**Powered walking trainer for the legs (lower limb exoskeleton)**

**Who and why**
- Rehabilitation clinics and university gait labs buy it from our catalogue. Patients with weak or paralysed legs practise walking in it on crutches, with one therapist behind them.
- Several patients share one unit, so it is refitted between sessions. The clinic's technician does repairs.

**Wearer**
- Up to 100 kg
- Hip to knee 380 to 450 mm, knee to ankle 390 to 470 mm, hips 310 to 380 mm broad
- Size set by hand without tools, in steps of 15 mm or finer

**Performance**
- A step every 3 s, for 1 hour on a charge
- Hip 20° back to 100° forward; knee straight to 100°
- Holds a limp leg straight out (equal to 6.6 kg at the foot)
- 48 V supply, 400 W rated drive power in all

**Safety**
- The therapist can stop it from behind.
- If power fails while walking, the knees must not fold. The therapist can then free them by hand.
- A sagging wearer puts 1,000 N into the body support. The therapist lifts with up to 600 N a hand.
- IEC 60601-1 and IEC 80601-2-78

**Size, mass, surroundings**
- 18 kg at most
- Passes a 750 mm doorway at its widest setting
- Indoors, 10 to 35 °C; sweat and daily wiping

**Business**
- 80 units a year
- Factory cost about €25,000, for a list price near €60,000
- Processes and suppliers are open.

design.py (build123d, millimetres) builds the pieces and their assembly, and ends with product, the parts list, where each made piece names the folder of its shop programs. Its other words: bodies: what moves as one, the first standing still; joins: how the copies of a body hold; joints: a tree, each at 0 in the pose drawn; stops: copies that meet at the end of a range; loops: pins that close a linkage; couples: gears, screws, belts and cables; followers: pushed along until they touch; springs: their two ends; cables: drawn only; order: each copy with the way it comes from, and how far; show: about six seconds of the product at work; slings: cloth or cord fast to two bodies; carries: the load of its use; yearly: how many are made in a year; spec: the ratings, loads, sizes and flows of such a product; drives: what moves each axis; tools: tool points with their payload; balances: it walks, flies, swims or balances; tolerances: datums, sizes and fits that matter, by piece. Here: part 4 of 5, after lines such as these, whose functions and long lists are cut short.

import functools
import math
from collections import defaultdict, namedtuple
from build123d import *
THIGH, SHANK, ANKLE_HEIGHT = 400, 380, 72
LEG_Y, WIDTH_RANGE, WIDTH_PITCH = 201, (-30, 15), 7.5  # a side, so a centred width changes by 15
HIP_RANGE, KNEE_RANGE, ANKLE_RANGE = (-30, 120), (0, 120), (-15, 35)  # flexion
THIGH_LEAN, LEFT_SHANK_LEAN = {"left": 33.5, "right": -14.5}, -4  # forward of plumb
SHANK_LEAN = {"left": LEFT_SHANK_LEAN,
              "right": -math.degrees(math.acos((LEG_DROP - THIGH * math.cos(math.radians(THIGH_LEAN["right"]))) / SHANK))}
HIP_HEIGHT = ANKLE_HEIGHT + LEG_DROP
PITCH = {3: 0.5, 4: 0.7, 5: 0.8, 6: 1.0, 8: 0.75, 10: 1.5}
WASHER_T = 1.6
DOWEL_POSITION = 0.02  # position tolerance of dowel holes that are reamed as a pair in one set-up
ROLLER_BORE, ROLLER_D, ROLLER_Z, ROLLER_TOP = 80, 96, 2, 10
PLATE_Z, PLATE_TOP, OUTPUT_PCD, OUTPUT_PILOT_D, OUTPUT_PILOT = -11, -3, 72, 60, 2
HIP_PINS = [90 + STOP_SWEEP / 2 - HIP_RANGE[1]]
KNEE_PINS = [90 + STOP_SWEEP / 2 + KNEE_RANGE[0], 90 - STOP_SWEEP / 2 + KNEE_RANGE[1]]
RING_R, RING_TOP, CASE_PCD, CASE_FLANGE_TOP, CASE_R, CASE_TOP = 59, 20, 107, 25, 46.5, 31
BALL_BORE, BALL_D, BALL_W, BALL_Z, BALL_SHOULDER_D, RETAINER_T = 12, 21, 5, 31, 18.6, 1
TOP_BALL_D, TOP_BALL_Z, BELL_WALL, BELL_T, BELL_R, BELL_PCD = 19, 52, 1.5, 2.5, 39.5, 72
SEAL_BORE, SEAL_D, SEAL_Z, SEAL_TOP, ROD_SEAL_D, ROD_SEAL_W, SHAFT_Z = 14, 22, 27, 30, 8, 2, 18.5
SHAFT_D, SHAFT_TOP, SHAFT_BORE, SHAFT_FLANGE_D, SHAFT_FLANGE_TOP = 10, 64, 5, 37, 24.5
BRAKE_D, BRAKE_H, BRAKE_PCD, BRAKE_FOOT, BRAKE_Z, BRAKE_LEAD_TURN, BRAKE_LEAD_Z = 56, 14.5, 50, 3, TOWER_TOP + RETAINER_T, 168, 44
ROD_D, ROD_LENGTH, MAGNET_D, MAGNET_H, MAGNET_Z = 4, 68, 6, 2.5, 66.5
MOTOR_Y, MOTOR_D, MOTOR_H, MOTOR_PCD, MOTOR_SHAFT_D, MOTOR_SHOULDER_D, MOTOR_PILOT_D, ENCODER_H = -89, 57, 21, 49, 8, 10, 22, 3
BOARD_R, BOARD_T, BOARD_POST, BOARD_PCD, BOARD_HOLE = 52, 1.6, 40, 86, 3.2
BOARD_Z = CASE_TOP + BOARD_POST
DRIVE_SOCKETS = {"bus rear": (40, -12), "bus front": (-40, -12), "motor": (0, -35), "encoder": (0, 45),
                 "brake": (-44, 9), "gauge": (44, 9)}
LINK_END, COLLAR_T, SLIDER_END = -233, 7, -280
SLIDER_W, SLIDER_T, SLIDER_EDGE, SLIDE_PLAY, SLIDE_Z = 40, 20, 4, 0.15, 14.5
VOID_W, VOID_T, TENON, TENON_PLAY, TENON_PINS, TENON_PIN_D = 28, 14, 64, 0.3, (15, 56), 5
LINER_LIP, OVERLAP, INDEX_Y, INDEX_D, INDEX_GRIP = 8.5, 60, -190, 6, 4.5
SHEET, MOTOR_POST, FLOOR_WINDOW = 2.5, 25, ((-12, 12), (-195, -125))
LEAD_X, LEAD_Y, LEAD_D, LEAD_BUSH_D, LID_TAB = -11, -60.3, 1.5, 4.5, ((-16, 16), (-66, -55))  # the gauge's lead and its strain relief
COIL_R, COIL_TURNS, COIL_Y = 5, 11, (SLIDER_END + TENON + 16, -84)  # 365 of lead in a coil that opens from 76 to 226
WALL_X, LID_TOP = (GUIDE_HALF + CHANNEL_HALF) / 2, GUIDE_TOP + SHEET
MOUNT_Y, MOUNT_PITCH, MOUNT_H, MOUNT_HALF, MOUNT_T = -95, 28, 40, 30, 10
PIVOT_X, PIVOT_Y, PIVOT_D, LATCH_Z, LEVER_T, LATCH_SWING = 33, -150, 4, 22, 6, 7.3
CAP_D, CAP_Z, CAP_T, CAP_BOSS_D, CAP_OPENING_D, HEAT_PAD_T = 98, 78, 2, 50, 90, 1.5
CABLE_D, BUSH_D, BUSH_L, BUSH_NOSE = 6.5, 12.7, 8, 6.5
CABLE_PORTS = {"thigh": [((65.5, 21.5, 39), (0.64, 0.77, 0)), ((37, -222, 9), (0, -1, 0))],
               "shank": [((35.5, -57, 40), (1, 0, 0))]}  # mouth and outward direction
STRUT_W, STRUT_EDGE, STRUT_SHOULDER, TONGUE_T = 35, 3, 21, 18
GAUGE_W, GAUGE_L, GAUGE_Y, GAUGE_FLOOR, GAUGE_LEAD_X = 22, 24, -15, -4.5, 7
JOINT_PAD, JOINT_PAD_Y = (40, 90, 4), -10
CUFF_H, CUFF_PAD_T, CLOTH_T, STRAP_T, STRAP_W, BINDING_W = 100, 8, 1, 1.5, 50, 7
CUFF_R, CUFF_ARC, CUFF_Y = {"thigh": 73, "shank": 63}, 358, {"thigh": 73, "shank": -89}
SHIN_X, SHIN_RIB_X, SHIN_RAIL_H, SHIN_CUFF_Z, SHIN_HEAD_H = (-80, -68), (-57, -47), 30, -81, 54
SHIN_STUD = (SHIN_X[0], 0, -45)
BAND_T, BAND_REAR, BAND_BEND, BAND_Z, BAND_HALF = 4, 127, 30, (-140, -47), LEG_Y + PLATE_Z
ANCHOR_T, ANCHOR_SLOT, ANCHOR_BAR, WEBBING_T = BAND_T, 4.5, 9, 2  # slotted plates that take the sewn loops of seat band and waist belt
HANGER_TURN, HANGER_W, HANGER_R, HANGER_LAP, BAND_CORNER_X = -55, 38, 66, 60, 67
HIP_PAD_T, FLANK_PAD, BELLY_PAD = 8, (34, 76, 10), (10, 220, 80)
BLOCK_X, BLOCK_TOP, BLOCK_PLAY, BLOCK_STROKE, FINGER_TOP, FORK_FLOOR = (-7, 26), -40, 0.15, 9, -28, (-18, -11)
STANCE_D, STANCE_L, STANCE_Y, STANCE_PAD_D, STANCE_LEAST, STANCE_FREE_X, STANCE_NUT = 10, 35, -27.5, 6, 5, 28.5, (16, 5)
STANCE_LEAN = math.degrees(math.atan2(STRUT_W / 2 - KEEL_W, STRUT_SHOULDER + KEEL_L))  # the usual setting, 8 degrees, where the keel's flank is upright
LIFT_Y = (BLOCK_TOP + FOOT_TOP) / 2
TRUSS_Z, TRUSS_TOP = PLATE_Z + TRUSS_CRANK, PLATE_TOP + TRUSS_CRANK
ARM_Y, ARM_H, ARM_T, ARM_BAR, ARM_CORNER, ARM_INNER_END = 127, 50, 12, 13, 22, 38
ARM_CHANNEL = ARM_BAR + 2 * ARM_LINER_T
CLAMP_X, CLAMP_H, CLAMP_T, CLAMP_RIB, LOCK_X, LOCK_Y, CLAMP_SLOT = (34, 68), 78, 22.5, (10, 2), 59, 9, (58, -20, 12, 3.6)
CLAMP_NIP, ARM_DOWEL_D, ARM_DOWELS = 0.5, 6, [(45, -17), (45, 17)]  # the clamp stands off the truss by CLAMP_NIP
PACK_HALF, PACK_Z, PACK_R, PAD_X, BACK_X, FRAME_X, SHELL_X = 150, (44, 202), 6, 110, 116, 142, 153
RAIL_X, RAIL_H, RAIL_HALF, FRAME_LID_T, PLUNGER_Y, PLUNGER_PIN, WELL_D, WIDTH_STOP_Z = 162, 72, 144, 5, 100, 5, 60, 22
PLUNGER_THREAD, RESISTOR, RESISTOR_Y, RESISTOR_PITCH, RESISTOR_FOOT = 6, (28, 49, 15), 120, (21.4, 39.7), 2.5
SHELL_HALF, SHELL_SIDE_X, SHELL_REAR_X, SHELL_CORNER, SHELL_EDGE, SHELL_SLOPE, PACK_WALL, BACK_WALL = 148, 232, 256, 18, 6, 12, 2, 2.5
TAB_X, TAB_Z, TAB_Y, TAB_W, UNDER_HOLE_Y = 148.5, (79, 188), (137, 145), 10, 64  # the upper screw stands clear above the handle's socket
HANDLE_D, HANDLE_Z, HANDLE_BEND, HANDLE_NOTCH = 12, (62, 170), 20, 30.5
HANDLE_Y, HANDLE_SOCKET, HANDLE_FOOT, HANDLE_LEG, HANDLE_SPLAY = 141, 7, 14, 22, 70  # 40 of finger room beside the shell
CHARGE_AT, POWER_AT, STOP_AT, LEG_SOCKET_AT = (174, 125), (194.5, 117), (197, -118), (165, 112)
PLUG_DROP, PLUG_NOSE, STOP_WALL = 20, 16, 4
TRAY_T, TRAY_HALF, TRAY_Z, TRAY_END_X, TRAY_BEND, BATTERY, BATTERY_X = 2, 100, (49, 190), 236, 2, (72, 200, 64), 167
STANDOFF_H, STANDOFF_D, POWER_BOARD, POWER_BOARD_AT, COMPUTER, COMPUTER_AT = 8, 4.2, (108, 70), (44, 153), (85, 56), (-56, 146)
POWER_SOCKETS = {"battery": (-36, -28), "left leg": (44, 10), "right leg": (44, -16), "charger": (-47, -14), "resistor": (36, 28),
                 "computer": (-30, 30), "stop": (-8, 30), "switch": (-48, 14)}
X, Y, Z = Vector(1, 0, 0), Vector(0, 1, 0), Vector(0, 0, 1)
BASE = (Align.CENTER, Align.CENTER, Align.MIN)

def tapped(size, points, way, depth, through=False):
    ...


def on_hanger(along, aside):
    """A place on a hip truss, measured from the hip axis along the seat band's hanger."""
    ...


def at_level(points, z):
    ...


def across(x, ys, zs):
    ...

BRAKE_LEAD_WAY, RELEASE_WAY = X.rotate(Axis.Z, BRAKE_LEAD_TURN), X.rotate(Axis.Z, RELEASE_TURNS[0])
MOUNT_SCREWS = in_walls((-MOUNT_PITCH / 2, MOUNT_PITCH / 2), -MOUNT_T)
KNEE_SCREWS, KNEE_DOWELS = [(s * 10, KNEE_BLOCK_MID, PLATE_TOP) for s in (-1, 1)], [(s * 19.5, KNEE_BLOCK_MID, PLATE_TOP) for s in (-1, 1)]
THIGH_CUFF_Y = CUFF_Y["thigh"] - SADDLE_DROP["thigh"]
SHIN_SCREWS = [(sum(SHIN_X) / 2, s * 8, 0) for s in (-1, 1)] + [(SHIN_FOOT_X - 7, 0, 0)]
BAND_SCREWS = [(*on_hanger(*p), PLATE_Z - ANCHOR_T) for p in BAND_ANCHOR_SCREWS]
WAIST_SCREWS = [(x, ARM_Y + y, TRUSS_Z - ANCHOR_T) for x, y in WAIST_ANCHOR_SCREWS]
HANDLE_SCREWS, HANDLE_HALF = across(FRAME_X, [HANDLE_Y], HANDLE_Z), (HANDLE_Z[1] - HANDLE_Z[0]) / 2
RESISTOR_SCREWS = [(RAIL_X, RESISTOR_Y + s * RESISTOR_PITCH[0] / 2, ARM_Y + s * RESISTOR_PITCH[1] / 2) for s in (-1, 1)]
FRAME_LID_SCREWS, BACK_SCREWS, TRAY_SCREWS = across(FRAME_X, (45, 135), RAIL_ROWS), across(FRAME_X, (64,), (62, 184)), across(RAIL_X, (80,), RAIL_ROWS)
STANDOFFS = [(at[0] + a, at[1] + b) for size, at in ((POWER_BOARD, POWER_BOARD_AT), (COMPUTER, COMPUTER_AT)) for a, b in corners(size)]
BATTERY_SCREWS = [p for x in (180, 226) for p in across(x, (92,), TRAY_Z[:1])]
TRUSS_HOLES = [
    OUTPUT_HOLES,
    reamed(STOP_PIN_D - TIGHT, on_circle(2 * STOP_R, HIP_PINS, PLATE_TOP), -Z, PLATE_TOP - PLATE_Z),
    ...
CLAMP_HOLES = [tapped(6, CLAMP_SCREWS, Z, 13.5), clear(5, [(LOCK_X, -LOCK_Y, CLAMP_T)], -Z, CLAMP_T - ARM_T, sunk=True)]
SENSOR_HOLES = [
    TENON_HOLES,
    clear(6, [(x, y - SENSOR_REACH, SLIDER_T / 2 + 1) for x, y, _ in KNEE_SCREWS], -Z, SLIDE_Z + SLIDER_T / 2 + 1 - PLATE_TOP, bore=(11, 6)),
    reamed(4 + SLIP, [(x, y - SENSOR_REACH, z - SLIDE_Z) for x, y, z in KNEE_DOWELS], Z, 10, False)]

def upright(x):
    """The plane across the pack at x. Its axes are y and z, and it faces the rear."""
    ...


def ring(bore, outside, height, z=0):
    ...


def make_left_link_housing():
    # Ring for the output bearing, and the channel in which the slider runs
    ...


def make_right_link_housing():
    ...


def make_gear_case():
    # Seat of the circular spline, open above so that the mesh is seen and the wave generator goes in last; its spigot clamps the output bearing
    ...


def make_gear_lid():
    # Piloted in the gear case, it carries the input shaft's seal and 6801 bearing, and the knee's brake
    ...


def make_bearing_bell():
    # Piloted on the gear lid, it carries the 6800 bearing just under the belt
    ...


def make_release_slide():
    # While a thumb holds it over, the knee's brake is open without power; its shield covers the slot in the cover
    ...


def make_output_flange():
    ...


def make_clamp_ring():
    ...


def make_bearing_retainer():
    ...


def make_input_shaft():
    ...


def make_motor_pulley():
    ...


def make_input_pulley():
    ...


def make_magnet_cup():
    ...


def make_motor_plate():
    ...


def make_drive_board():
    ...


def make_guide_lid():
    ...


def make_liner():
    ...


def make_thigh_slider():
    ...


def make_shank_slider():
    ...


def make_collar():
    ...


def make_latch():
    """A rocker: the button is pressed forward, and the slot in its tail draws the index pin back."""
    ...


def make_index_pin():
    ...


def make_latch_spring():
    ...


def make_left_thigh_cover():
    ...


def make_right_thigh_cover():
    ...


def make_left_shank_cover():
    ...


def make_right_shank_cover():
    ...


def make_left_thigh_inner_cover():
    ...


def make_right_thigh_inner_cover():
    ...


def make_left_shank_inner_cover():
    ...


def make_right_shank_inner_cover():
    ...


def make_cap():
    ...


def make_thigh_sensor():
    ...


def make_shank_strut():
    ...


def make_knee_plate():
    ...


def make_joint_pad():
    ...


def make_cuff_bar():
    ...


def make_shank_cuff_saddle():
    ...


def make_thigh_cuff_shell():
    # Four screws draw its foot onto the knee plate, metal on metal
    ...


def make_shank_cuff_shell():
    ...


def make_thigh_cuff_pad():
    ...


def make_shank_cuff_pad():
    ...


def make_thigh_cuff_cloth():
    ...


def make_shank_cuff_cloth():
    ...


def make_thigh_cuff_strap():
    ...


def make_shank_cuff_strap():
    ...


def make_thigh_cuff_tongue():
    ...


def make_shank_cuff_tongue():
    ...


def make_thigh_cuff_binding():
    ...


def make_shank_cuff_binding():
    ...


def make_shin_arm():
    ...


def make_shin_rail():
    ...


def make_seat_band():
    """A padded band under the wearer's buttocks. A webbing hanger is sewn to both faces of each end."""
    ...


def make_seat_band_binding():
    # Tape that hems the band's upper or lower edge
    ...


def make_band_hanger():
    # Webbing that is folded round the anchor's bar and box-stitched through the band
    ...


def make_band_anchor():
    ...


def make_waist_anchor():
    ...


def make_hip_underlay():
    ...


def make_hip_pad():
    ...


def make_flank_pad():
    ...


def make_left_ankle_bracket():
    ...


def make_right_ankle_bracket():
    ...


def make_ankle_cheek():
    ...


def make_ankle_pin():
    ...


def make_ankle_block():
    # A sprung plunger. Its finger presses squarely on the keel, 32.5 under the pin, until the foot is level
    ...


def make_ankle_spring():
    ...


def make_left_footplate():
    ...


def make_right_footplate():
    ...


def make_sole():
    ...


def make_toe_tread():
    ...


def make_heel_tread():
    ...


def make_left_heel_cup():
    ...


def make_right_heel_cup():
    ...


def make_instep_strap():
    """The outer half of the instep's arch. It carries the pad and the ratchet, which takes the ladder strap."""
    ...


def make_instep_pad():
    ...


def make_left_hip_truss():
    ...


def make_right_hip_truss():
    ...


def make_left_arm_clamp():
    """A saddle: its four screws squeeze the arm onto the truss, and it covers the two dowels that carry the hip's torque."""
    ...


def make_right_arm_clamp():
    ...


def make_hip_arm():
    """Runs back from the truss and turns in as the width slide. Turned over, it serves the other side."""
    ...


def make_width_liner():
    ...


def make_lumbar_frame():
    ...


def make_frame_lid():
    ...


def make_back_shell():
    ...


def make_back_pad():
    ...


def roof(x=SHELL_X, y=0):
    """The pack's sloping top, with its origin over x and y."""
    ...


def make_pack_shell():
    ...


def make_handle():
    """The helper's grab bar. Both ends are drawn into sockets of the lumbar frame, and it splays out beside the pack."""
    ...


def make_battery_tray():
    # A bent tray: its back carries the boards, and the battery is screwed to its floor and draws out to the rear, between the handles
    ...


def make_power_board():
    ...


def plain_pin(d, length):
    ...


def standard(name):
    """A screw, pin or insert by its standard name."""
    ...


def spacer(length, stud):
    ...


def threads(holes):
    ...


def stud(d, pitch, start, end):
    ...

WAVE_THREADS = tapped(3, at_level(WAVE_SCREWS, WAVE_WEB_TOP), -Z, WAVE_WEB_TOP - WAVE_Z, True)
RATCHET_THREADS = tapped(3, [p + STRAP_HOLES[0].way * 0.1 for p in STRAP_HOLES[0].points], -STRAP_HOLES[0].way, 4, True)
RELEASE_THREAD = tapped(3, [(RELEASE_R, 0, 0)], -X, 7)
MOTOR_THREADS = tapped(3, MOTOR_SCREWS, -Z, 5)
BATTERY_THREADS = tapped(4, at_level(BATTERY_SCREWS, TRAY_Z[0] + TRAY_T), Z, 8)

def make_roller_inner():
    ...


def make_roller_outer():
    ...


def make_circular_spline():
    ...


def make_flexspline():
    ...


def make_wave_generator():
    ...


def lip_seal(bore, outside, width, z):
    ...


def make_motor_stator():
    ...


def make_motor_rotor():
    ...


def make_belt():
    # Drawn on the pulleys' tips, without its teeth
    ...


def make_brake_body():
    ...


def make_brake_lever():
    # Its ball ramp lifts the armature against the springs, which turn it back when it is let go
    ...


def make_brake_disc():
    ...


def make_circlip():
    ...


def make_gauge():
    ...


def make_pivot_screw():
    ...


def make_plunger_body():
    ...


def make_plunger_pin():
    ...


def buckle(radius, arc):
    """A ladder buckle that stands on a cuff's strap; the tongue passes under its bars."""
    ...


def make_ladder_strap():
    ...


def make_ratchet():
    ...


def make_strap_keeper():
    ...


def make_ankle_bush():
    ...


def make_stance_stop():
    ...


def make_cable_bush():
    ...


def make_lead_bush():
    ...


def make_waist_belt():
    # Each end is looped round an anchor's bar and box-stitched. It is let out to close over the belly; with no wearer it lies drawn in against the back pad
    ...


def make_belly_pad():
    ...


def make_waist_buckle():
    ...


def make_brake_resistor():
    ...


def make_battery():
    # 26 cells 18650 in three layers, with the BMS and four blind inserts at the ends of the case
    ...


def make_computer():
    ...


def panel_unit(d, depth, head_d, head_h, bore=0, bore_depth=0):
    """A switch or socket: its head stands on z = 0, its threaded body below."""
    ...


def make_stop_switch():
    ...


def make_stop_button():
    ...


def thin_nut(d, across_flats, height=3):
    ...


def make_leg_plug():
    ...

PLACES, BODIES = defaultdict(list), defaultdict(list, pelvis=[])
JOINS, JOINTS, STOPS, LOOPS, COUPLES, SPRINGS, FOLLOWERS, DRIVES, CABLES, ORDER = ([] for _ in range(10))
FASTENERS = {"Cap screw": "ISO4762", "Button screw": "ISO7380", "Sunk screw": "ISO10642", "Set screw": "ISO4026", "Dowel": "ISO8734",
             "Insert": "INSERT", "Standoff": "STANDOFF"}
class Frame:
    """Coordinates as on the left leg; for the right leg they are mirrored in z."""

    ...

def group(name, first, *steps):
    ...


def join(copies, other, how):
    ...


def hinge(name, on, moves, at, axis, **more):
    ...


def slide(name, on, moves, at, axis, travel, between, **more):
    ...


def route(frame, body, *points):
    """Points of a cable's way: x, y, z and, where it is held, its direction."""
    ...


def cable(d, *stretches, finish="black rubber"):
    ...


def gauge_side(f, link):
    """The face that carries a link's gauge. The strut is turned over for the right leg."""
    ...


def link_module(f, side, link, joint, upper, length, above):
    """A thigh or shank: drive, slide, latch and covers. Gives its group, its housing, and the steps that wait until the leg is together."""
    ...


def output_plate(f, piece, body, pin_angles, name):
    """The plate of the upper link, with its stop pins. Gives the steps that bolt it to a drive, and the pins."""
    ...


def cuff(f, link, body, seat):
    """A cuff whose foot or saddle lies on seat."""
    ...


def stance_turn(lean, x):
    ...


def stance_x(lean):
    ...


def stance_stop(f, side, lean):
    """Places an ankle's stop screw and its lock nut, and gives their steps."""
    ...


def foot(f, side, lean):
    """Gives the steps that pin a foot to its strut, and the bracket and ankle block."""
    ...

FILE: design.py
def leg(side):
    """A whole leg with its hip arm. Gives its steps onto the pack, and its thigh's and shank's frames."""
    sign, hand = (1 if side == "left" else -1), side.title()
    hip_now, knee_now, ankle_now = THIGH_LEAN[side], THIGH_LEAN[side] - SHANK_LEAN[side], -SHANK_LEAN[side]
    hip = Frame(Pos(0, -sign * LEG_Y, HIP_HEIGHT) * Rot(90, 0, 0), sign)
    thigh = hip.moved(turn=-hip_now)
    knee = thigh.moved(0, -THIGH)
    shank = knee.moved(turn=knee_now)
    ankle = shank.moved(0, -SHANK)
    arm_body, thigh_end, shank_end = f"{side} hip arm", f"{side} thigh slider", f"{side} shank slider"

    hip_range, knee_range, ankle_range = ([end - now for end in ends] for ends, now in ((HIP_RANGE, hip_now), (KNEE_RANGE, knee_now), (ANKLE_RANGE, ankle_now)))
    hinge(f"{side} hip", arm_body, f"{side} thigh", hip.point(z=ROLLER_TOP), Y, range=hip_range)
    thigh_module, thigh_housing, _ = link_module(thigh, side, "thigh", f"{side} hip", arm_body, THIGH, hip)
    hinge(f"{side} knee", thigh_end, f"{side} shank", knee.point(z=ROLLER_TOP), -Y, range=knee_range)
    shank_module, shank_housing, release_steps = link_module(shank, side, "shank", f"{side} knee", thigh_end, SHANK, knee)
    truss_steps, hip_pins = output_plate(hip, f"{hand} hip truss", arm_body, HIP_PINS, f"{side} truss")
    plate_steps, knee_pins = output_plate(knee, "Knee plate", thigh_end, KNEE_PINS, f"{side} knee plate")
    number, knee_pad = len(PLACES["Knee plate"]), knee.put("Joint pad", thigh_end, Pos(0, JOINT_PAD_Y, PLATE_Z - JOINT_PAD[2]))
    strut, dowels = f"Shank strut-{number}", knee.fasten("Dowel 4x16", thigh_end, at_level(KNEE_DOWELS, PLATE_Z))
    bushes = [ankle.fasten("Ankle bush", shank_end, [(0, 0, SLIDE_Z + s * TONGUE_T / 2)], Z * s) for s in (-1, 1)]
    sole = ankle.moved(turn=-ankle_now)
    foot_steps, bracket, block = foot(sole, side, ankle_now)
    freed = {"after": {f"{side} stance stop": stance_turn(ankle_now, STANCE_FREE_X)}} if ankle_now <= STANCE_LEAN else {}
    hinge(f"{side} ankle", shank_end, f"{side} foot", ankle.point(z=SLIDE_Z), Y, range=ankle_range, holds_by=[block, strut], lifted=True, **freed)
    foot_steps += stance_stop(sole, side, ankle_now)
    slide(f"{side} toe lift", f"{side} foot", f"{side} toe lift", sole.point(sum(BLOCK_X) / 2, LIFT_Y, SLIDE_Z), sole.way(-X), [0, BLOCK_STROKE], [block, bracket])
    FOLLOWERS.append({"joint": f"{side} toe lift", "between": [block, strut], "toward": -1})
    join(dowels["put"], f"Knee plate-{number}", "press")
    join(knee_pad, f"Knee plate-{number}", "glue")
    join([b["put"][0] for b in bushes], strut, "press")
    for joint, ends, pins, other in (("hip", hip_range, hip_pins * 2, thigh_housing), ("knee", knee_range, knee_pins, shank_housing), ("ankle", ankle_range, [strut] * 2, bracket)):
        STOPS.extend({"joint": f"{side} {joint}", "at": end, "between": [pin, other]} for end, pin in zip(ends, pins))

    shin = shank.moved(0, MOUNT_Y)
    shin_bracket = group(f"{side} shin bracket", shin.put("Shin arm", f"{side} shank", even="y"), shin.step(shin.put("Shin rail", f"{side} shank", even="y"), -Z),
                         shin.fasten("Button screw M6x20", f"{side} shank", SHIN_SCREWS), shin.fasten("Cap screw M4x12", f"{side} shank", [SHIN_STUD], -X))
    upper_leg = group(f"{side} upper leg", thigh_module, *truss_steps)
    whole = group(f"{side} leg", shank_module, *plate_steps, knee.step(knee_pad, -Z), dowels, knee.step(upper_leg),
                  knee.fasten("Cap screw M6x30", thigh_end, at_level(KNEE_SCREWS, PLATE_TOP + SENSOR_HOLES[1].depth - SENSOR_HOLES[1].bore[1])),
                  *release_steps, shin.step(shin_bracket, -Z), shin.fasten("Sunk screw M3x16", f"{side} shank", MOUNT_SCREWS, -Z), *bushes, *foot_steps,
                  *cuff(shank, "shank", f"{side} shank", (SHIN_X[1], MOUNT_Y, SHIN_CUFF_Z)),
                  *cuff(knee, "thigh", thigh_end, (0, THIGH_CUFF_Y, PLATE_Z)))
    clamp = hip.moved(0, ARM_Y, TRUSS_TOP)
    arm = hip.put("Hip arm", arm_body, Pos(0, ARM_Y), "y")
    arm_dowels = hip.fasten(f"Dowel {ARM_DOWEL_D}x16", arm_body, [(x, ARM_Y + y, TRUSS_Z) for x, y in ARM_DOWELS])
    join(arm_dowels["put"], f"{hand} hip truss-1", "press")
    steps = [hip.step(whole, -X, 1000), arm_dowels, hip.step(clamp.put(f"{hand} arm clamp", arm_body)),
             clamp.fasten("Sunk screw M5x30", arm_body, CLAMP_HOLES[1].points), hip.fasten("Sunk screw M6x20", arm_body, TRUSS_HOLES[2].points, -Z)]
    return hip.step(arm, Z, 130), steps, thigh, shank


def pack(arm_steps):
    """The lumbar frame and all that it carries. Gives its steps."""
    f, body = PACK, "pelvis"
    frame, back, pad, shell, tray = (f.put(p, body) for p in ("Lumbar frame", "Back shell", "Back pad", "Pack shell", "Battery tray"))
    lid_x = FRAME_X - FRAME_LID_T
    width_stops = f.fasten("Button screw M4x12", body, across(lid_x, [PLUNGER_Y], [ARM_Y + WIDTH_STOP_Z, ARM_Y - WIDTH_STOP_Z]), -X)
    liners = f.step([f.put("Width liner", body, Pos(0, 0, ARM_Y) * Rot(turn, 0, 0)) for turn in (0, 180)], -X)
    plungers, fittings = [], []
    for k, (side, s) in enumerate((("left", -1), ("right", 1))):
        at = Plane((lid_x, s * PLUNGER_Y, ARM_Y), z_dir=-X).location
        pair = [f.put("Plunger body", body, at), f.put("Plunger pin", f"{side} plunger", at)]
        plungers.append(f.step(pair, -X))
        slide(f"{side} plunger", body, f"{side} plunger", f.point(*at.position), -X, [0, PLUNGER_PIN + 0.5], pair, holds_by=pair)
        slide(f"{side} width", body, f"{side} hip arm", f.point(FRAME_X + ARM_CHANNEL / 2, s * PLUNGER_Y, ARM_Y), Y * s, WIDTH_RANGE,
              [f"Hip arm-{k + 1}", width_stops["put"][2 * k]], after={f"{side} plunger": PLUNGER_PIN + 0.5}, holds_by=[pair[1], f"Hip arm-{k + 1}"])
    handles = [f.put("Handle", body, Pos(SHELL_X - HANDLE_SOCKET, s * HANDLE_Y, sum(HANDLE_Z) / 2) * Rot(turn, 0, 0)) for s, turn in ((-1, 180), (1, 0))]
    for piece, nut, plane, wall in (("Charge socket", "M8", Plane((CHARGE_AT[0], -SHELL_HALF, CHARGE_AT[1]), z_dir=-Y), PACK_WALL),
                                    ("Power button", "M12", Plane((POWER_AT[0], -SHELL_HALF, POWER_AT[1]), z_dir=-Y), PACK_WALL),
                                    *[("Leg socket", "M12", Plane(p, Y, -Z), PACK_WALL) for p in LEG_SOCKETS], ("Stop switch", "M16", roof(*STOP_AT), STOP_WALL)):
        unit = [f.put(piece, body, plane.location)] + ([f.put("Stop button", "stop button", plane.location)] if piece == "Stop switch" else [])
        fittings += [f.step(unit, plane.z_dir), f.step(f.put(f"Panel nut {nut}", body, plane.offset(-wall).location), -plane.z_dir, 40)]
    slide("stop button", body, "stop button", f.point(*plane.origin), -plane.z_dir, [0, 2], unit, holds_by=unit)
    tabs = [f.fasten("Insert M3x5", body, [(TAB_X, s * TAB_Y[1], z) for z in TAB_Z], Y * s) for s in (-1, 1)]
    standoffs = f.step([f.put("Standoff M3x8", body, upright(RAIL_X) * Pos(p)) for p in STANDOFFS], -X)
    boards = [f.put(p, body, upright(RAIL_X + STANDOFF_H) * Pos(at)) for p, at in (("Power board", POWER_BOARD_AT), ("Computer", COMPUTER_AT))]
    plugs = [f.put("Leg plug", body, Plane(p, Y, -Z).location) for p in LEG_SOCKETS]
    join(tabs[0]["put"] + tabs[1]["put"], shell, "press")
    join(standoffs["put"], tray, "press")  # self-clinching
    join(pad, back, "glue")
    return [{"put": [frame]}, liners, *arm_steps, f.step(f.put("Frame lid", body, upright(lid_x) * Pos(0, ARM_Y)), -X, 20),
            f.fasten("Cap screw M4x12", body, [(lid_x, y, z) for _, y, z in FRAME_LID_SCREWS], -X), width_stops, *plungers,
            f.step(handles, X), f.fasten("Cap screw M6x16", body, HANDLE_SCREWS, -X),
            f.step(back, -X), f.fasten("Button screw M4x10", body, [(FRAME_X - 3, y, z) for _, y, z in BACK_SCREWS], -X), f.step(pad, -X),
            f.step(group("tray", tray, standoffs), X), f.fasten("Button screw M4x10", body, [(x + TRAY_T, y, z) for x, y, z in TRAY_SCREWS], X),
            f.step(f.put("Battery", body), X), f.fasten("Button screw M4x8", body, BATTERY_SCREWS, -Z), f.step(boards, X),
            f.fasten("Button screw M3x6", body, [(RAIL_X + STANDOFF_H + BOARD_T, *p) for p in STANDOFFS], X),
            f.step(f.put("Brake resistor", body), X), f.fasten("Button screw M3x6", body, [(x + RESISTOR_FOOT, y, z) for x, y, z in RESISTOR_SCREWS], X),
            f.step(group("pack shell", shell, *tabs, *fittings), X, 130),
            *[f.fasten("Sunk screw M3x10", body, [(TAB_X, s * PACK_HALF, z) for z in TAB_Z], Y * s, 15) for s in (-1, 1)], f.step(plugs, -Z, 20)]

def webbing():
    """The seat band and the waist belt, which are sewn to their anchors on the bench, and the pads that cover the anchors."""
    hips, first = {side: thigh.moved(turn=THIGH_LEAN[side]) for side, (_, _, thigh, _) in LEGS.items()}, "left hip arm"
    band, belt, lock, belly = (PACK.put(p, first) for p in ("Seat band", "Waist belt", "Waist buckle", "Belly pad"))
    bindings = [PACK.put("Seat band binding", first, Pos(0, 0, z)) for z in (BAND_Z[0], BAND_Z[1] - BINDING_W)]
    join(bindings, band, "sew")
    low, high, hangers, screws, pads = [], [], [], [], []
    for side, hip in hips.items():
        body, along = f"{side} hip arm", hip.moved(turn=HANGER_TURN)
        low.append(along.put("Band anchor", body, Pos(0, 0, PLATE_Z - ANCHOR_T), "y"))
        hangers.append(along.put("Band hanger", body, Pos(HANGER_R, 0, PLATE_Z - ANCHOR_T / 2), "y"))
        high.append(hip.put("Waist anchor", body, Pos(0, ARM_Y, TRUSS_Z - ANCHOR_T), "y"))
        underlay = hip.put("Hip underlay", body, Pos(0, 0, PLATE_Z - ANCHOR_T / 2), "z")
        hip_pad = hip.put("Hip pad", body, Pos(0, 0, PLATE_Z - ANCHOR_T - HIP_PAD_T / 2), "z")
        flank_pad = hip.put("Flank pad", body, Pos(sum(CLAMP_X) / 2, ARM_Y, TRUSS_Z - ANCHOR_T - FLANK_PAD[2]))
        join(band, hangers[-1], "sew")
        join(underlay, f"{side.title()} hip truss-1", "glue")
        join(hip_pad, underlay, "glue")  # both pads with hook and loop tape, so that they peel off the screws
        join(flank_pad, high[-1], "glue")
        screws.append(hip.fasten("Sunk screw M4x10", body, BAND_SCREWS + WAIST_SCREWS, -Z))
        pads += [hip.step(underlay, -Z), hip.step([hip_pad, flank_pad], -Z)]
    seat = group("seat band", band, PACK.step(bindings, X), PACK.step(low, -hips["left"].way((*on_hanger(1, 0), 0))), {"put": hangers, "in_place": "threaded"})
    waist = group("waist belt", high, {"put": [belt], "in_place": "threaded"}, PACK.step(lock, -X), PACK.step(belly, X))
    return [PACK.step(seat, X, 250), PACK.step(waist, -X, 200), *screws, *pads]


PACK, ROOM = Frame(Pos(0, 0, HIP_HEIGHT)), Frame()
LEG_SOCKETS = across(LEG_SOCKET_AT[0], LEG_SOCKET_AT[1:], PACK_Z[:1])
LEGS = {side: leg(side) for side in THIGH_LEAN}
ORDER.extend(pack([parts[0] for parts in LEGS.values()]) + LEGS["right"][1] + LEGS["left"][1])
ORDER.extend(webbing())
JOINTS.sort(key=lambda joint: joint["on"] != "pelvis")


# Supply rails and their cables
#   48 V battery rail, 33.6 A peak: 40 A battery -> XT60 -> 40 A fuse on the power board; charge socket -> 3 A fuse, 2 A.
#   48 V drive rail: two solid-state stop switches in series -> a 20 A fuse a leg (5 A, 16.8 A peak) -> 20 A leg socket -> hip drive -> knee drive,
#     on three cores and three contacts a pole, with the CAN pair in the same cable.
#   Each contact of the stop button latches one switch off until the computer arms it again; the computer reads both contacts and both switches.
#   The computer clears both latches itself by dropping ALLOW. A watchdog clears them if its BEAT stays away for 0.2 s, and it beats only while
#     all four drives answer on CAN and follow their paths. With the rail off, a thumb slide on each knee's cover opens that brake by hand.
#   The chopper puts the brake resistor across the drive rail above 56.5 V, and also after a stop: the knee brakes drop in, and the hips' motors brake.
#   5 V, 3 A from the power board's converter, on a fuse of its own: computer (with CAN) and stop logic. The power button enables it.
#   Each drive board feeds its motor (2.5 A, 8.4 A peak), the motor's Hall sensors (12 V), encoder and thermistor, the strain gauge (3.3 V)
#     and, at a knee, the brake (48 V, 0.23 A to release, then pulsed down to 1.5 W).
def link_leads(f, body, link):
    # Leads from a drive board to its motor, encoder, strain gauge and brake
    def socket(name, drop):
        x, y = DRIVE_SOCKETS[name]
        return x * f.hand, y, BOARD_Z - drop, Z

    h, motor_top = f.hand, MOTOR_Y + MOTOR_D / 2
    cable(3, route(f, body, (8, motor_top - 1.2, 45, Y), (8, -46, 45), (4, -37, 50), socket("motor", 9)), finish="red rubber")
    cable(2.5, route(f, body, (-4, MOTOR_Y + 23.7, LID_TOP + 2.5, Y), (-5, -58, 34), (-9, -50, 46), (-26, -27, 50), (-33.5, 0, 52), (-23, 28, 49), (-6, 43, 52), socket("encoder", 6)),
          finish="grey rubber")
    groove_z, steps = SLIDE_Z + gauge_side(f, link) * (1.2 - GAUGE_FLOOR), 6 * COIL_TURNS
    coil = [(-COIL_R * math.cos(k * math.tau / 6), COIL_Y[0] + (COIL_Y[1] - COIL_Y[0]) * k / steps, SLIDE_Z + COIL_R * math.sin(k * math.tau / 6))
            for k in range(steps + 1)]  # it follows the slide, between the gauge's potting and the strain relief in the guide lid
    cable(LEAD_D, route(f, f"{body} slider", (-GAUGE_LEAD_X, SLIDER_END + GAUGE_Y + GAUGE_L / 2 - 0.2, groove_z, Y),
                        (-GAUGE_LEAD_X, SLIDER_END + TENON + 2, groove_z, Y), *coil[:steps // 2]),
          route(f, body, *coil[steps // 2:], (LEAD_X, LEAD_Y - 8, SLIDE_Z, Y), (LEAD_X, LEAD_Y, SLIDE_Z + 8, Z), (LEAD_X, LEAD_Y, CASE_TOP, Z),
                (LEAD_X, -57, 44), (4 * h, -52, 52), (24 * h, -29, 54), (33 * h, -6, 48), (41 * h, 6, 52), socket("gauge", 6)), finish="grey rubber")
    if link == "shank":
        cable(2, route(f, body, *[(BRAKE_LEAD_WAY.X * r * h, BRAKE_LEAD_WAY.Y * r, BRAKE_LEAD_Z, (BRAKE_LEAD_WAY.X * h, BRAKE_LEAD_WAY.Y, 0)) for r in (BRAKE_D / 2, BELL_PCD / 2)],
                       socket("brake", 6)), finish="yellow rubber")


def inward(mouth, way):
    """A cable's two points in a grommet."""
    return [(*(Vector(mouth) - Vector(way) * depth), -Vector(way)) for depth in (0, BUSH_L)]


def leg_cables(side, thigh, shank):
    """Power and CAN from the pack to the hip drive and on to the knee drive, each with a loop of slack."""
    upper, lower = f"{side} thigh", f"{side} shank"
    inlet, outlet, knee_port = CABLE_PORTS["thigh"] + CABLE_PORTS["shank"]
    if side == "left":
        hip_loop = [(185, -72, 26), (215, -82, 18), (226, -122, 3), (195, -176, 1), (122, -230, 1)]
        knee_loop = [(-100, -202, 545), (-76, -188, 495), (-71, -238, 452), (-84, -292, 413), (-118, -286, 396)]
    else:
        hip_loop = [(163, 153, -2), (158, 157, -36), (158, 182, -58), (158, 208, -32), (152, 226, 35), (115, 237, 74), (80, 240, 69)]
        knee_loop = [(124, 198, 532), (165, 188, 495), (190, 238, 458), (201, 293, 424), (197, 280, 392)]
    plug = Vector(LEG_SOCKETS[side == "right"]) + (0, PLUG_NOSE, -PLUG_DROP)
    cable(CABLE_D, route(PACK, "pelvis", (*plug, Y), *hip_loop), route(thigh, upper, *inward(*inlet), (*DRIVE_SOCKETS["bus rear"], BOARD_Z - 10, Z)))
    cable(CABLE_D, route(thigh, upper, (*DRIVE_SOCKETS["bus front"], BOARD_Z - 10, -Z), (-28, -36, 38), (0, -52, 35), (19, -54, 32), (33, -59, 23), (40, -74, 13),
                         (41, -98, 8), (41.2, PIVOT_Y, 5, -Y), (41, INDEX_Y - 5, 5), *[(*p[:3], -p[3]) for p in inward(*outlet)[::-1]]),
          route(ROOM, upper, *knee_loop),
          route(shank, lower, *inward(*knee_port), (0, -52, 38), (-28, -36, 39), (*DRIVE_SOCKETS["bus front"], BOARD_Z - 10, Z)))
    link_leads(thigh, upper, "thigh")
    link_leads(shank, lower, "shank")


def pack_leads():
    # Leads inside the pack
    def lead(d, socket, *points, finish="red rubber"):
        y, z = (a + b for a, b in zip(POWER_BOARD_AT, POWER_SOCKETS[socket]))
        cable(d, route(PACK, "pelvis", *points, (RAIL_X + STANDOFF_H + BOARD_T + 7, y, z, -X)), finish=finish)

    stop, socket_top = roof(*STOP_AT), PACK_Z[0] + 16
    lead(6, "battery", (215, 8, TRAY_Z[0] + TRAY_T + BATTERY[2], Z))
    lead(5, "left leg", (*LEG_SOCKETS[0][:2], socket_top, Z), (183, -114, 100), (210, -90, 125), (226, -20, 135), (218, 66, 158), finish="black rubber")
    lead(5, "right leg", (*LEG_SOCKETS[1][:2], socket_top, Z), (185, 118, 90), (212, 116, 120), (208, 94, 136), finish="black rubber")
    lead(3, "resistor", (RAIL_X + RESISTOR[2] / 2, RESISTOR_Y, ARM_Y + RESISTOR[1] / 2, Z), (180, 116, 172), (194, 94, 180))
    lead(3, "charger", (CHARGE_AT[0], 13 - SHELL_HALF, CHARGE_AT[1], Y), (196, -100, 128), (203, -24, 136))
    lead(2, "switch", (POWER_AT[0], 20 - SHELL_HALF, POWER_AT[1], Y), (200, -106, 136), (198, -24, 160), finish="grey rubber")
    lead(3, "stop", (*stop.offset(-30).origin, -stop.z_dir), (194, -100, 148), (202, -50, 166), (198, 18, 180), finish="yellow rubber")
    lead(3, "computer", (RAIL_X + STANDOFF_H + BOARD_T, COMPUTER_AT[0] + 25, COMPUTER_AT[1] + 24, X), (191, -10, 177), finish="grey rubber")


for side_name, (_, _, thigh_frame, shank_frame) in LEGS.items():
    leg_cables(side_name, thigh_frame, shank_frame)
pack_leads()


def gait(left, right, seconds):
    move = {}
    for side, angles in (("left", left), ("right", right)):
        drawn = (THIGH_LEAN[side], THIGH_LEAN[side] - SHANK_LEAN[side], -SHANK_LEAN[side])
        move.update({f"{side} {joint}": angle - now for joint, angle, now in zip(("hip", "knee", "ankle"), angles, drawn)})
        if turn := stance_turn(drawn[2], stance_x(STANCE_LEAN)):
            move.update({f"{side} stance stop": turn, f"{side} stance lock": -turn})
    return {"move": move, "seconds": seconds}


def made(name, material, finish):
    return name, {"folder": name.lower().replace(" ", "_"), "material": material, "finish": finish}


def unit(name, finish, material, grams, **more):
    return {"bought": name, "finish": finish, "material": material, "grams": grams, **more}


def close_positions(*tables, hand=1):
    """The drawing's note on a piece's dowel holes. hand is -1 for a mirrored piece."""
    bores = [Vector(p) + holes.way * 1.5 for holes in tables for p in holes.points]
    return {"general": "ISO 2768-mK", "features": [{"at": (hand * x, y, z), "size": "H7", "position": DOWEL_POSITION} for x, y, z in bores]}


def spacer_threads(length, stud_length):
    return stud(3, PITCH[3], 0, -stud_length) + threads(tapped(3, [(0, 0, length)], -Z, 8))


def nut_thread(d, pitch=1, height=3):
    return [{"male": False, "d": d, "pitch": pitch, "from": (0, 0, 0), "to": (0, 0, -height)}]


def standard_name(piece):
    kind, _, size = piece.rpartition(" ")
    return f"{FASTENERS[kind]} {size}" if kind in FASTENERS else None


def fastener(piece):
    if piece.startswith("Dowel"):
        return {"bought": f"hardened dowel pin ISO 8734 {piece.split()[-1]}", "finish": "steel", "material": "bearing steel 100Cr6"}
    return {"bought": standard_name(piece), **({"finish": "blackened steel"} if "screw" in piece else {})}


def copies(piece, shape=None):
    shape = shape or standard(standard_name(piece))
    return [place * shape for place in PLACES[piece]]


if __name__ == "__main__":
    assembly = Compound(children=[
        *copies("Left link housing", make_left_link_housing()),  # Left link housing
        *copies("Right link housing", make_right_link_housing()),  # Right link housing
        *copies("Gear case", make_gear_case()),  # Gear case
        *copies("Gear lid", make_gear_lid()),  # Gear lid
        *copies("Bearing bell", make_bearing_bell()),  # Bearing bell
        *copies("Release slide", make_release_slide()),  # Release slide
        *copies("Output flange", make_output_flange()),  # Output flange
        *copies("Clamp ring", make_clamp_ring()),  # Clamp ring
        *copies("Bearing retainer", make_bearing_retainer()),  # Bearing retainer
        *copies("Input shaft", make_input_shaft()),  # Input shaft
        *copies("Motor pulley", make_motor_pulley()),  # Motor pulley
        *copies("Input pulley", make_input_pulley()),  # Input pulley
        *copies("Magnet cup", make_magnet_cup()),  # Magnet cup
        *copies("Motor plate", make_motor_plate()),  # Motor plate
        *copies("Drive board", make_drive_board()),  # Drive board
        *copies("Guide lid", make_guide_lid()),  # Guide lid
        *copies("Liner", make_liner()),  # Liner
        *copies("Thigh slider", make_thigh_slider()),  # Thigh slider
        *copies("Shank slider", make_shank_slider()),  # Shank slider
        *copies("Collar", make_collar()),  # Collar
        *copies("Latch", make_latch()),  # Latch
        *copies("Index pin", make_index_pin()),  # Index pin
        *copies("Latch spring", make_latch_spring()),  # Latch spring
        *copies("Left thigh cover", make_left_thigh_cover()),  # Left thigh cover
        *copies("Right thigh cover", make_right_thigh_cover()),  # Right thigh cover
        *copies("Left shank cover", make_left_shank_cover()),  # Left shank cover
        *copies("Right shank cover", make_right_shank_cover()),  # Right shank cover
        *copies("Left thigh inner cover", make_left_thigh_inner_cover()),  # Left thigh inner cover
        *copies("Right thigh inner cover", make_right_thigh_inner_cover()),  # Right thigh inner cover
        *copies("Left shank inner cover", make_left_shank_inner_cover()),  # Left shank inner cover
        *copies("Right shank inner cover", make_right_shank_inner_cover()),  # Right shank inner cover
        *copies("Cap", make_cap()),  # Cap
        *copies("Thigh sensor", make_thigh_sensor()),  # Thigh sensor
        *copies("Shank strut", make_shank_strut()),  # Shank strut
        *copies("Knee plate", make_knee_plate()),  # Knee plate
        *copies("Joint pad", make_joint_pad()),  # Joint pad
        *copies("Thigh cuff shell", make_thigh_cuff_shell()),  # Thigh cuff shell
        *copies("Thigh cuff pad", make_thigh_cuff_pad()),  # Thigh cuff pad
        *copies("Thigh cuff cloth", make_thigh_cuff_cloth()),  # Thigh cuff cloth
        *copies("Thigh cuff strap", make_thigh_cuff_strap()),  # Thigh cuff strap
        *copies("Thigh cuff tongue", make_thigh_cuff_tongue()),  # Thigh cuff tongue
        *copies("Thigh cuff binding", make_thigh_cuff_binding()),  # Thigh cuff binding
        *copies("Shank cuff saddle", make_shank_cuff_saddle()),  # Shank cuff saddle
        *copies("Shank cuff shell", make_shank_cuff_shell()),  # Shank cuff shell
        *copies("Shank cuff pad", make_shank_cuff_pad()),  # Shank cuff pad
        *copies("Shank cuff cloth", make_shank_cuff_cloth()),  # Shank cuff cloth
        *copies("Shank cuff strap", make_shank_cuff_strap()),  # Shank cuff strap
        *copies("Shank cuff tongue", make_shank_cuff_tongue()),  # Shank cuff tongue
        *copies("Shank cuff binding", make_shank_cuff_binding()),  # Shank cuff binding
        *copies("Cuff bar", make_cuff_bar()),  # Cuff bar
        *copies("Shin arm", make_shin_arm()),  # Shin arm
        *copies("Shin rail", make_shin_rail()),  # Shin rail
        *copies("Seat band", make_seat_band()),  # Seat band
        *copies("Seat band binding", make_seat_band_binding()),  # Seat band binding
        *copies("Band hanger", make_band_hanger()),  # Band hanger
        *copies("Band anchor", make_band_anchor()),  # Band anchor
        *copies("Waist anchor", make_waist_anchor()),  # Waist anchor
        *copies("Hip underlay", make_hip_underlay()),  # Hip underlay
        *copies("Hip pad", make_hip_pad()),  # Hip pad
        *copies("Flank pad", make_flank_pad()),  # Flank pad
        *copies("Left ankle bracket", make_left_ankle_bracket()),  # Left ankle bracket
        *copies("Right ankle bracket", make_right_ankle_bracket()),  # Right ankle bracket
        *copies("Ankle cheek", make_ankle_cheek()),  # Ankle cheek
        *copies("Ankle pin", make_ankle_pin()),  # Ankle pin
        *copies("Ankle block", make_ankle_block()),  # Ankle block
        *copies("Ankle spring", make_ankle_spring()),  # Ankle spring
        *copies("Left footplate", make_left_footplate()),  # Left footplate
        *copies("Right footplate", make_right_footplate()),  # Right footplate
        *copies("Sole", make_sole()),  # Sole
        *copies("Toe tread", make_toe_tread()),  # Toe tread
        *copies("Heel tread", make_heel_tread()),  # Heel tread
        *copies("Left heel cup", make_left_heel_cup()),  # Left heel cup
        *copies("Right heel cup", make_right_heel_cup()),  # Right heel cup
        *copies("Instep strap", make_instep_strap()),  # Instep strap
        *copies("Instep pad", make_instep_pad()),  # Instep pad
        *copies("Left hip truss", make_left_hip_truss()),  # Left hip truss
        *copies("Right hip truss", make_right_hip_truss()),  # Right hip truss
        *copies("Left arm clamp", make_left_arm_clamp()),  # Left arm clamp
        *copies("Right arm clamp", make_right_arm_clamp()),  # Right arm clamp
        *copies("Hip arm", make_hip_arm()),  # Hip arm
        *copies("Width liner", make_width_liner()),  # Width liner
        *copies("Lumbar frame", make_lumbar_frame()),  # Lumbar frame
        *copies("Frame lid", make_frame_lid()),  # Frame lid
        *copies("Back shell", make_back_shell()),  # Back shell
        *copies("Back pad", make_back_pad()),  # Back pad
        *copies("Pack shell", make_pack_shell()),  # Pack shell
        *copies("Handle", make_handle()),  # Handle
        *copies("Battery tray", make_battery_tray()),  # Battery tray
        *copies("Power board", make_power_board()),  # Power board
        *copies("Roller ring inner", make_roller_inner()),  # Roller ring inner
        *copies("Roller ring outer", make_roller_outer()),  # Roller ring outer
        *copies("Circular spline", make_circular_spline()),  # Circular spline
        *copies("Flexspline", make_flexspline()),  # Flexspline
        *copies("Wave generator", make_wave_generator()),  # Wave generator
        *copies("Ball bearing inner", ring(BALL_BORE, 14.9, BALL_W)),  # Ball bearing inner
        *copies("Ball bearing outer", ring(15, BALL_D, BALL_W)),  # Ball bearing outer
        *copies("Top bearing inner", ring(SHAFT_D, 12.9, BALL_W)),  # Top bearing inner
        *copies("Top bearing outer", ring(13, TOP_BALL_D, BALL_W)),  # Top bearing outer
        *copies("Sense rod", plain_pin(ROD_D, ROD_LENGTH)),  # Sense rod
        *copies("Rod seal", lip_seal(ROD_D, ROD_SEAL_D, ROD_SEAL_W, SHAFT_Z)),  # Rod seal
        *copies("Lip seal", lip_seal(SEAL_BORE, SEAL_D, SEAL_TOP - SEAL_Z, SEAL_Z)),  # Lip seal
        *copies("O-ring", Torus(47.25, 0.75)),  # O-ring
        *copies("Lid O-ring", Torus(32, 0.5)),  # Lid O-ring
        *copies("Circlip", make_circlip()),  # Circlip
        *copies("Motor stator", make_motor_stator()),  # Motor stator
        *copies("Motor rotor", make_motor_rotor()),  # Motor rotor
        *copies("Motor encoder", ring(10, 48, ENCODER_H, -MOTOR_H - ENCODER_H)),  # Motor encoder
        *copies("Belt", make_belt()),  # Belt
        *copies("Brake body", make_brake_body()),  # Brake body
        *copies("Brake disc", make_brake_disc()),  # Brake disc
        *copies("Brake lever", make_brake_lever()),  # Brake lever
        *copies("Magnet", Cylinder(MAGNET_D / 2, MAGNET_H, align=BASE)),  # Magnet
        *copies("Heat pad", Cylinder(CAP_BOSS_D / 2 - 1, HEAT_PAD_T, align=BASE)),  # Heat pad
        *copies("Motor spacer", spacer(MOTOR_POST, 8)),  # Motor spacer
        *copies("Board spacer", spacer(BOARD_POST, 6)),  # Board spacer
        *copies("Pivot screw", make_pivot_screw()),  # Pivot screw
        *copies("Cable bush", make_cable_bush()),  # Cable bush
        *copies("Lead bush", make_lead_bush()),  # Lead bush
        *copies("Waist belt", make_waist_belt()),  # Waist belt
        *copies("Waist buckle", make_waist_buckle()),  # Waist buckle
        *copies("Belly pad", make_belly_pad()),  # Belly pad
        *copies("Strain gauge", make_gauge()),  # Strain gauge
        *copies("Thigh cuff buckle", buckle(CUFF_R["thigh"] + STRAP_T, 16)),  # Thigh cuff buckle
        *copies("Shank cuff buckle", buckle(CUFF_R["shank"] + STRAP_T, 16)),  # Shank cuff buckle
        *copies("Ladder strap", make_ladder_strap()),  # Ladder strap
        *copies("Ratchet", make_ratchet()),  # Ratchet
        *copies("Strap keeper", make_strap_keeper()),  # Strap keeper
        *copies("Ankle bush", make_ankle_bush()),  # Ankle bush
        *copies("Stance stop", make_stance_stop()),  # Stance stop
        *copies("Stance nut", thin_nut(STANCE_D, *STANCE_NUT)),  # Stance nut
        *copies("Washer M6", ring(6.4, 18, WASHER_T)),  # Washer M6
        *copies("Plunger body", make_plunger_body()),  # Plunger body
        *copies("Plunger pin", make_plunger_pin()),  # Plunger pin
        *copies("Battery", make_battery()),  # Battery
        *copies("Brake resistor", make_brake_resistor()),  # Brake resistor
        *copies("Computer", make_computer()),  # Computer
        *copies("Stop switch", make_stop_switch()),  # Stop switch
        *copies("Stop button", make_stop_button()),  # Stop button
        *copies("Power button", panel_unit(12, 20, 14, 2)),  # Power button
        *copies("Charge socket", panel_unit(8, 13, 10, 1.5, 5.6, 9)),  # Charge socket
        *copies("Leg socket", panel_unit(12, 16, 15, 4, 8, 8)),  # Leg socket
        *copies("Leg plug", make_leg_plug()),  # Leg plug
        *copies("Panel nut M8", thin_nut(8, 11)),  # Panel nut M8
        *copies("Panel nut M12", thin_nut(12, 15)),  # Panel nut M12
        *copies("Panel nut M16", thin_nut(16, 19)),  # Panel nut M16
        *copies("Button screw M3x12"),  # Button screw M3x12
        *copies("Button screw M3x35"),  # Button screw M3x35
        *copies("Button screw M3x5"),  # Button screw M3x5
        *copies("Button screw M3x6"),  # Button screw M3x6
        *copies("Button screw M3x8"),  # Button screw M3x8
        *copies("Button screw M4x10"),  # Button screw M4x10
        *copies("Button screw M4x12"),  # Button screw M4x12
        *copies("Button screw M4x6"),  # Button screw M4x6
        *copies("Button screw M4x8"),  # Button screw M4x8
        *copies("Button screw M6x10"),  # Button screw M6x10
        *copies("Button screw M6x20"),  # Button screw M6x20
        *copies("Cap screw M3x10"),  # Cap screw M3x10
        *copies("Cap screw M3x12"),  # Cap screw M3x12
        *copies("Cap screw M3x8"),  # Cap screw M3x8
        *copies("Cap screw M4x12"),  # Cap screw M4x12
        *copies("Cap screw M6x16"),  # Cap screw M6x16
        *copies("Cap screw M6x30"),  # Cap screw M6x30
        *copies("Dowel 3x14"),  # Dowel 3x14
        *copies("Dowel 4x16"),  # Dowel 4x16
        *copies("Dowel 5x18"),  # Dowel 5x18
        *copies("Dowel 6x16"),  # Dowel 6x16
        *copies("Insert M3x5"),  # Insert M3x5
        *copies("Insert M4x5"),  # Insert M4x5
        *copies("Set screw M3x10"),  # Set screw M3x10
        *copies("Set screw M5x10"),  # Set screw M5x10
        *copies("Standoff M3x8"),  # Standoff M3x8
        *copies("Sunk screw M3x10"),  # Sunk screw M3x10
        *copies("Sunk screw M3x12"),  # Sunk screw M3x12
        *copies("Sunk screw M3x16"),  # Sunk screw M3x16
        *copies("Sunk screw M3x8"),  # Sunk screw M3x8
        *copies("Sunk screw M4x10"),  # Sunk screw M4x10
        *copies("Sunk screw M4x14"),  # Sunk screw M4x14
        *copies("Sunk screw M4x16"),  # Sunk screw M4x16
        *copies("Sunk screw M5x16"),  # Sunk screw M5x16
        *copies("Sunk screw M5x18"),  # Sunk screw M5x18
        *copies("Sunk screw M5x30"),  # Sunk screw M5x30
        *copies("Sunk screw M6x20"),  # Sunk screw M6x20
    ])

WHITE, GREY, DYED, CLOTH, SLATE = "#f1f1f1 paint", "#a4a4a6 anodised aluminium", "#1b1b1c plastic", "#19191a fabric", "#2b3743 fabric"
SATIN, GRAPHITE, BLACK, BLUE = "aluminium", "#3a3a3c anodised aluminium", "#252527 anodised aluminium", "#2c6cc4 anodised aluminium"
ROLLER, REDUCER = "crossed roller bearing RA8008UU 80x96x8", "strain wave reducer set CSD-25-100-2A, 47 Nm, 110 Nm peak"
MOTOR = "flat brushless motor 57 mm, 48 V 100 W, 0.32 Nm, 1.1 Nm peak, with Hall sensors, thermistor and 4096-count encoder"
BRAKE = "thin spring-applied brake 56 mm, 1.32 Nm, 48 V, held off with 1.5 W, with self-returning hand release lever"
PLUNGER = "mini spring index plunger for thin walls, M8x0.75, 5 mm pin"
RATCHET = "ratchet buckle with its 16 mm ladder strap"
STOP, CONNECTOR = "latching emergency stop switch 16 mm, two NC contacts, 3 A", "M12 hybrid connector pair, 2 power and 2 signal poles, 63 V 20 A"
WAIST = "pelvic belt of 50 mm webbing, 450 to 900 long, with its push-button buckle and belly pad"
# On one leg the knee is bent 5 degrees at most, where wearer and robot ask 20 Nm of it (25 on the longest links). From mid-stance it lies on its
# extension stop, and the heel rises once the ankle is on its stance stop
STANCE_KNEE = 5
LEAD_LEG, TRAIL_LEG = (14, STANCE_KNEE, 0), (-20, 0, STANCE_LEAN)
STRIDE = [((11, STANCE_KNEE, -6), (-18, 44, 0)), ((5, STANCE_KNEE, 0), (14, 72, 0)), ((-4, 0, 4), (35, 56, 0)),
          ((-12, 0, STANCE_LEAN), (26, 16, 0)), (TRAIL_LEG, LEAD_LEG)]  # stance leg, swing leg

product = {
    "name": "Lower limb rehabilitation exoskeleton",
    "yearly": 80,
    "pieces": {
        **dict([
            made("Left link housing", "aluminium 7075-T6", BLACK),
            made("Right link housing", "aluminium 7075-T6", BLACK),
            made("Gear case", "aluminium 7075-T6", SATIN),
            made("Gear lid", "aluminium 7075-T6", SATIN),
            made("Bearing bell", "aluminium 6061-T6", SATIN),
            made("Release slide", "PA12", DYED),
            made("Output flange", "aluminium 7075-T6", SATIN),
            made("Clamp ring", "aluminium 6061-T6", SATIN),
            made("Bearing retainer", "stainless steel 304", "stainless steel"),
            made("Input shaft", "alloy steel 42CrMo4", "blackened steel"),
            made("Motor pulley", "aluminium 6061-T6", SATIN),
            made("Input pulley", "aluminium 6061-T6", SATIN),
            made("Magnet cup", "aluminium 6061-T6", SATIN),
            made("Motor plate", "aluminium 6061-T6", SATIN),
            made("Drive board", "FR4", "green plastic"),
            made("Guide lid", "aluminium 7075-T6", SATIN),
            made("Liner", "acetal (POM)", "white plastic"),
            made("Thigh slider", "aluminium 6061-T6", GRAPHITE),
            made("Shank slider", "aluminium 6061-T6", GRAPHITE),
            made("Collar", "aluminium 6061-T6", SATIN),
            made("Latch", "aluminium 6061-T6", BLUE),
            made("Index pin", "alloy steel 42CrMo4", "blackened steel"),
            made("Latch spring", "stainless steel 304", "stainless steel"),
            made("Left thigh cover", "PA12", WHITE),
            made("Right thigh cover", "PA12", WHITE),
            made("Left shank cover", "PA12", WHITE),
            made("Right shank cover", "PA12", WHITE),
            made("Left thigh inner cover", "PA12", DYED),
            made("Right thigh inner cover", "PA12", DYED),
            made("Left shank inner cover", "PA12", DYED),
            made("Right shank inner cover", "PA12", DYED),
            made("Cap", "aluminium 6061-T6", SATIN),
            made("Thigh sensor", "aluminium 7075-T6", GRAPHITE),
            made("Shank strut", "aluminium 7075-T6", GRAPHITE),
            made("Knee plate", "aluminium 7075-T6", GRAPHITE),
            made("Joint pad", "foam", CLOTH),
            made("Thigh cuff shell", "aluminium 6061-T6", BLACK),
            made("Thigh cuff pad", "foam", CLOTH),
            made("Thigh cuff cloth", "fabric", CLOTH),
            made("Thigh cuff strap", "fabric", CLOTH),
            made("Thigh cuff tongue", "fabric", CLOTH),
            made("Thigh cuff binding", "fabric", SLATE),
            made("Shank cuff saddle", "PA12", DYED),
            made("Shank cuff shell", "aluminium 6061-T6", BLACK),
            made("Shank cuff pad", "foam", CLOTH),
            made("Shank cuff cloth", "fabric", CLOTH),
            made("Shank cuff strap", "fabric", CLOTH),
            made("Shank cuff tongue", "fabric", CLOTH),
            made("Shank cuff binding", "fabric", SLATE),
            made("Cuff bar", "aluminium 6061-T6", BLACK),
            made("Shin arm", "aluminium 7075-T6", GRAPHITE),
            made("Shin rail", "aluminium 7075-T6", GRAPHITE),
            made("Seat band", "fabric", CLOTH),
            made("Seat band binding", "fabric", CLOTH),
            made("Band hanger", "fabric", CLOTH),
            made("Band anchor", "aluminium 7075-T6", BLACK),
            made("Waist anchor", "aluminium 7075-T6", BLACK),
            made("Hip underlay", "foam", CLOTH),
            made("Hip pad", "foam", CLOTH),
            made("Flank pad", "foam", CLOTH),
            made("Left ankle bracket", "aluminium 7075-T6", BLACK),
            made("Right ankle bracket", "aluminium 7075-T6", BLACK),
            made("Ankle cheek", "aluminium 7075-T6", BLACK),
            made("Ankle pin", "alloy steel 42CrMo4", "blackened steel"),
            made("Ankle block", "acetal (POM)", "black plastic"),
            made("Ankle spring", "spring steel", "blackened steel"),
            made("Left footplate", "aluminium 7075-T6", GRAPHITE),
            made("Right footplate", "aluminium 7075-T6", GRAPHITE),
            made("Sole", "rubber NR", "black rubber"),
            made("Toe tread", "rubber NR", "black rubber"),
            made("Heel tread", "rubber NR", "black rubber"),
            made("Left heel cup", "PA12", DYED),
            made("Right heel cup", "PA12", DYED),
            made("Instep strap", "ABS", DYED),
            made("Instep pad", "foam", CLOTH),
            made("Left hip truss", "aluminium 7075-T6", GRAPHITE),
            made("Right hip truss", "aluminium 7075-T6", GRAPHITE),
            made("Left arm clamp", "aluminium 6061-T6", GRAPHITE),
            made("Right arm clamp", "aluminium 6061-T6", GRAPHITE),
            made("Hip arm", "aluminium 6061-T6", GRAPHITE),
            made("Width liner", "acetal (POM)", "black plastic"),
            made("Lumbar frame", "aluminium 6061-T6", BLACK),
            made("Frame lid", "aluminium 6061-T6", BLACK),
            made("Back shell", "PA12", DYED),
            made("Back pad", "foam", CLOTH),
            made("Pack shell", "PA12", WHITE),
            made("Handle", "aluminium 6061-T6", GREY),
            made("Battery tray", "aluminium 5052-H32", SATIN),
            made("Power board", "FR4", "green plastic"),
        ]),
        "Roller ring inner": unit(ROLLER, "steel", "steel", 52),
        "Roller ring outer": unit(ROLLER, "steel", "steel", 58),
        "Circular spline": unit(REDUCER, "steel", "steel", 120),
        "Flexspline": unit(REDUCER, "steel", "steel", 40),
        "Wave generator": unit(REDUCER, "steel", "steel", 80, threads=threads(WAVE_THREADS)),
        "Ball bearing inner": {"bought": "BEARING 6801"},
        "Ball bearing outer": {"bought": "BEARING 6801"},
        "Top bearing inner": {"bought": "BEARING 6800"},
        "Top bearing outer": {"bought": "BEARING 6800"},
        "Sense rod": unit("ground stainless shaft 4 h6 x 68", "stainless steel", "stainless steel", 7),
        "Rod seal": unit("shaft seal G 4x8x2", "black rubber", "rubber NBR", 0.2),

        "Lip seal": unit("shaft seal G 14x22x3", "black rubber", "rubber NBR", 1),
        "O-ring": {"bought": "ORING 93x1.5", "material": "rubber NBR"},
        "Lid O-ring": {"bought": "ORING 63x1", "material": "rubber NBR"},
        "Circlip": unit("circlip DIN 471 12x1", "blackened steel", "spring steel", 0.5, flexible=True),
        "Motor stator": unit(MOTOR, "blackened steel", "steel", 190, threads=threads(MOTOR_THREADS)),
        "Motor rotor": unit(MOTOR, "steel", "steel", 85),
        "Motor encoder": unit(MOTOR, "green plastic", "plastic", 10),
        "Belt": unit("toothed belt HTD 312-3M-6", "black rubber", "rubber CR", 5),
        "Brake body": unit(BRAKE, "zinc steel", "steel", 175),
        "Brake disc": unit(BRAKE, "blackened steel", "steel", 20),
        "Brake lever": unit(BRAKE, "zinc steel", "steel", 17, threads=threads(RELEASE_THREAD)),
        "Magnet": unit("encoder magnet 6x2.5, NdFeB N35H, diametrically magnetised", "steel", "steel", 0.5),
        "Heat pad": unit("thermal gap filler gel, 2.7 ml, which flows out to 48 x 1.5 and cures without pressure", "grey rubber", "silicone", 7),
        "Motor spacer": unit("hex spacer M3x25, male and female", "aluminium", "aluminium", 2, threads=spacer_threads(MOTOR_POST, 8)),
        "Board spacer": unit("hex spacer M3x40, male and female", "aluminium", "aluminium", 3, threads=spacer_threads(BOARD_POST, 6)),
        "Pivot screw": unit("low head shoulder screw 4x6, M3", "stainless steel", "stainless steel", 1.3, threads=stud(3, 0.5, 0, -5)),
        "Cable bush": unit("split strain relief grommet for a 6.5 cable and a 12.7 hole", "black rubber", "rubber EPDM", 1),
        "Lead bush": unit("split strain relief grommet for a 1.5 cable and a 4.5 hole", "black rubber", "rubber EPDM", 0.2),
        "Waist belt": unit(WAIST, CLOTH, "fabric", 70),
        "Waist buckle": unit(WAIST, "black plastic", "acetal", 40),
        "Belly pad": unit(WAIST, CLOTH, "foam", 30),
        "Strain gauge": unit("potted strain gauge bridge sensor with amplifier and coiled lead, 3.3 V 0.05 W", "#303032 plastic", "plastic", 6),
        "Thigh cuff buckle": unit("curved ladder buckle 40 mm, large", "#303032 plastic", "acetal", 4),
        "Shank cuff buckle": unit("curved ladder buckle 40 mm, small", "#303032 plastic", "acetal", 4),
        "Ladder strap": unit(RATCHET, "black plastic", "PA6", 6),
        "Ratchet": unit(RATCHET, "blackened steel", "steel", 16, threads=threads(RATCHET_THREADS)),
        "Strap keeper": unit("keeper clip for a 16 mm strap", "black plastic", "PA6", 2),
        "Ankle bush": unit("flanged bronze bush 12x14x9", "bronze", "bronze", 4.5),
        "Stance stop": unit("ball-ended thrust screw GN 605 M10x35 with flat-faced swivel ball", "blackened steel", "steel", 17,
                            threads=stud(STANCE_D, PITCH[STANCE_D], STANCE_L, 3)),
        "Stance nut": unit("thin lock nut ISO 4035 M10", "blackened steel", "steel", 6, threads=nut_thread(STANCE_D, PITCH[STANCE_D], STANCE_NUT[1])),
        "Washer M6": unit("large washer ISO 7093 M6, 6.4 x 18 x 1.6", "blackened steel", "steel", 3),
        "Plunger body": unit(PLUNGER, "blackened steel", "steel", 5, threads=stud(8, PITCH[8], 0, -PLUNGER_THREAD)),
        "Plunger pin": unit(PLUNGER, "black plastic", "steel", 9),
        "Battery": unit("lithium-ion battery 48 V 5.5 Ah 264 Wh, 40 A, with BMS protection and thermistor", "#24406e plastic", "plastic", 1400, threads=threads(BATTERY_THREADS)),
        "Brake resistor": unit("aluminium-housed brake resistor 6.8 ohm, for pulses of 1 kJ", "#b8923a anodised aluminium", "aluminium", 30),
        "Computer": unit("single-board computer with CAN, IMU and radio, 5 V 6 W", "aluminium", "aluminium", 70),
        "Stop switch": unit(STOP, "black plastic", "plastic", 14, threads=stud(16, 1, 0, -30)),
        "Stop button": unit(STOP, "#c0181e plastic", "plastic", 4),
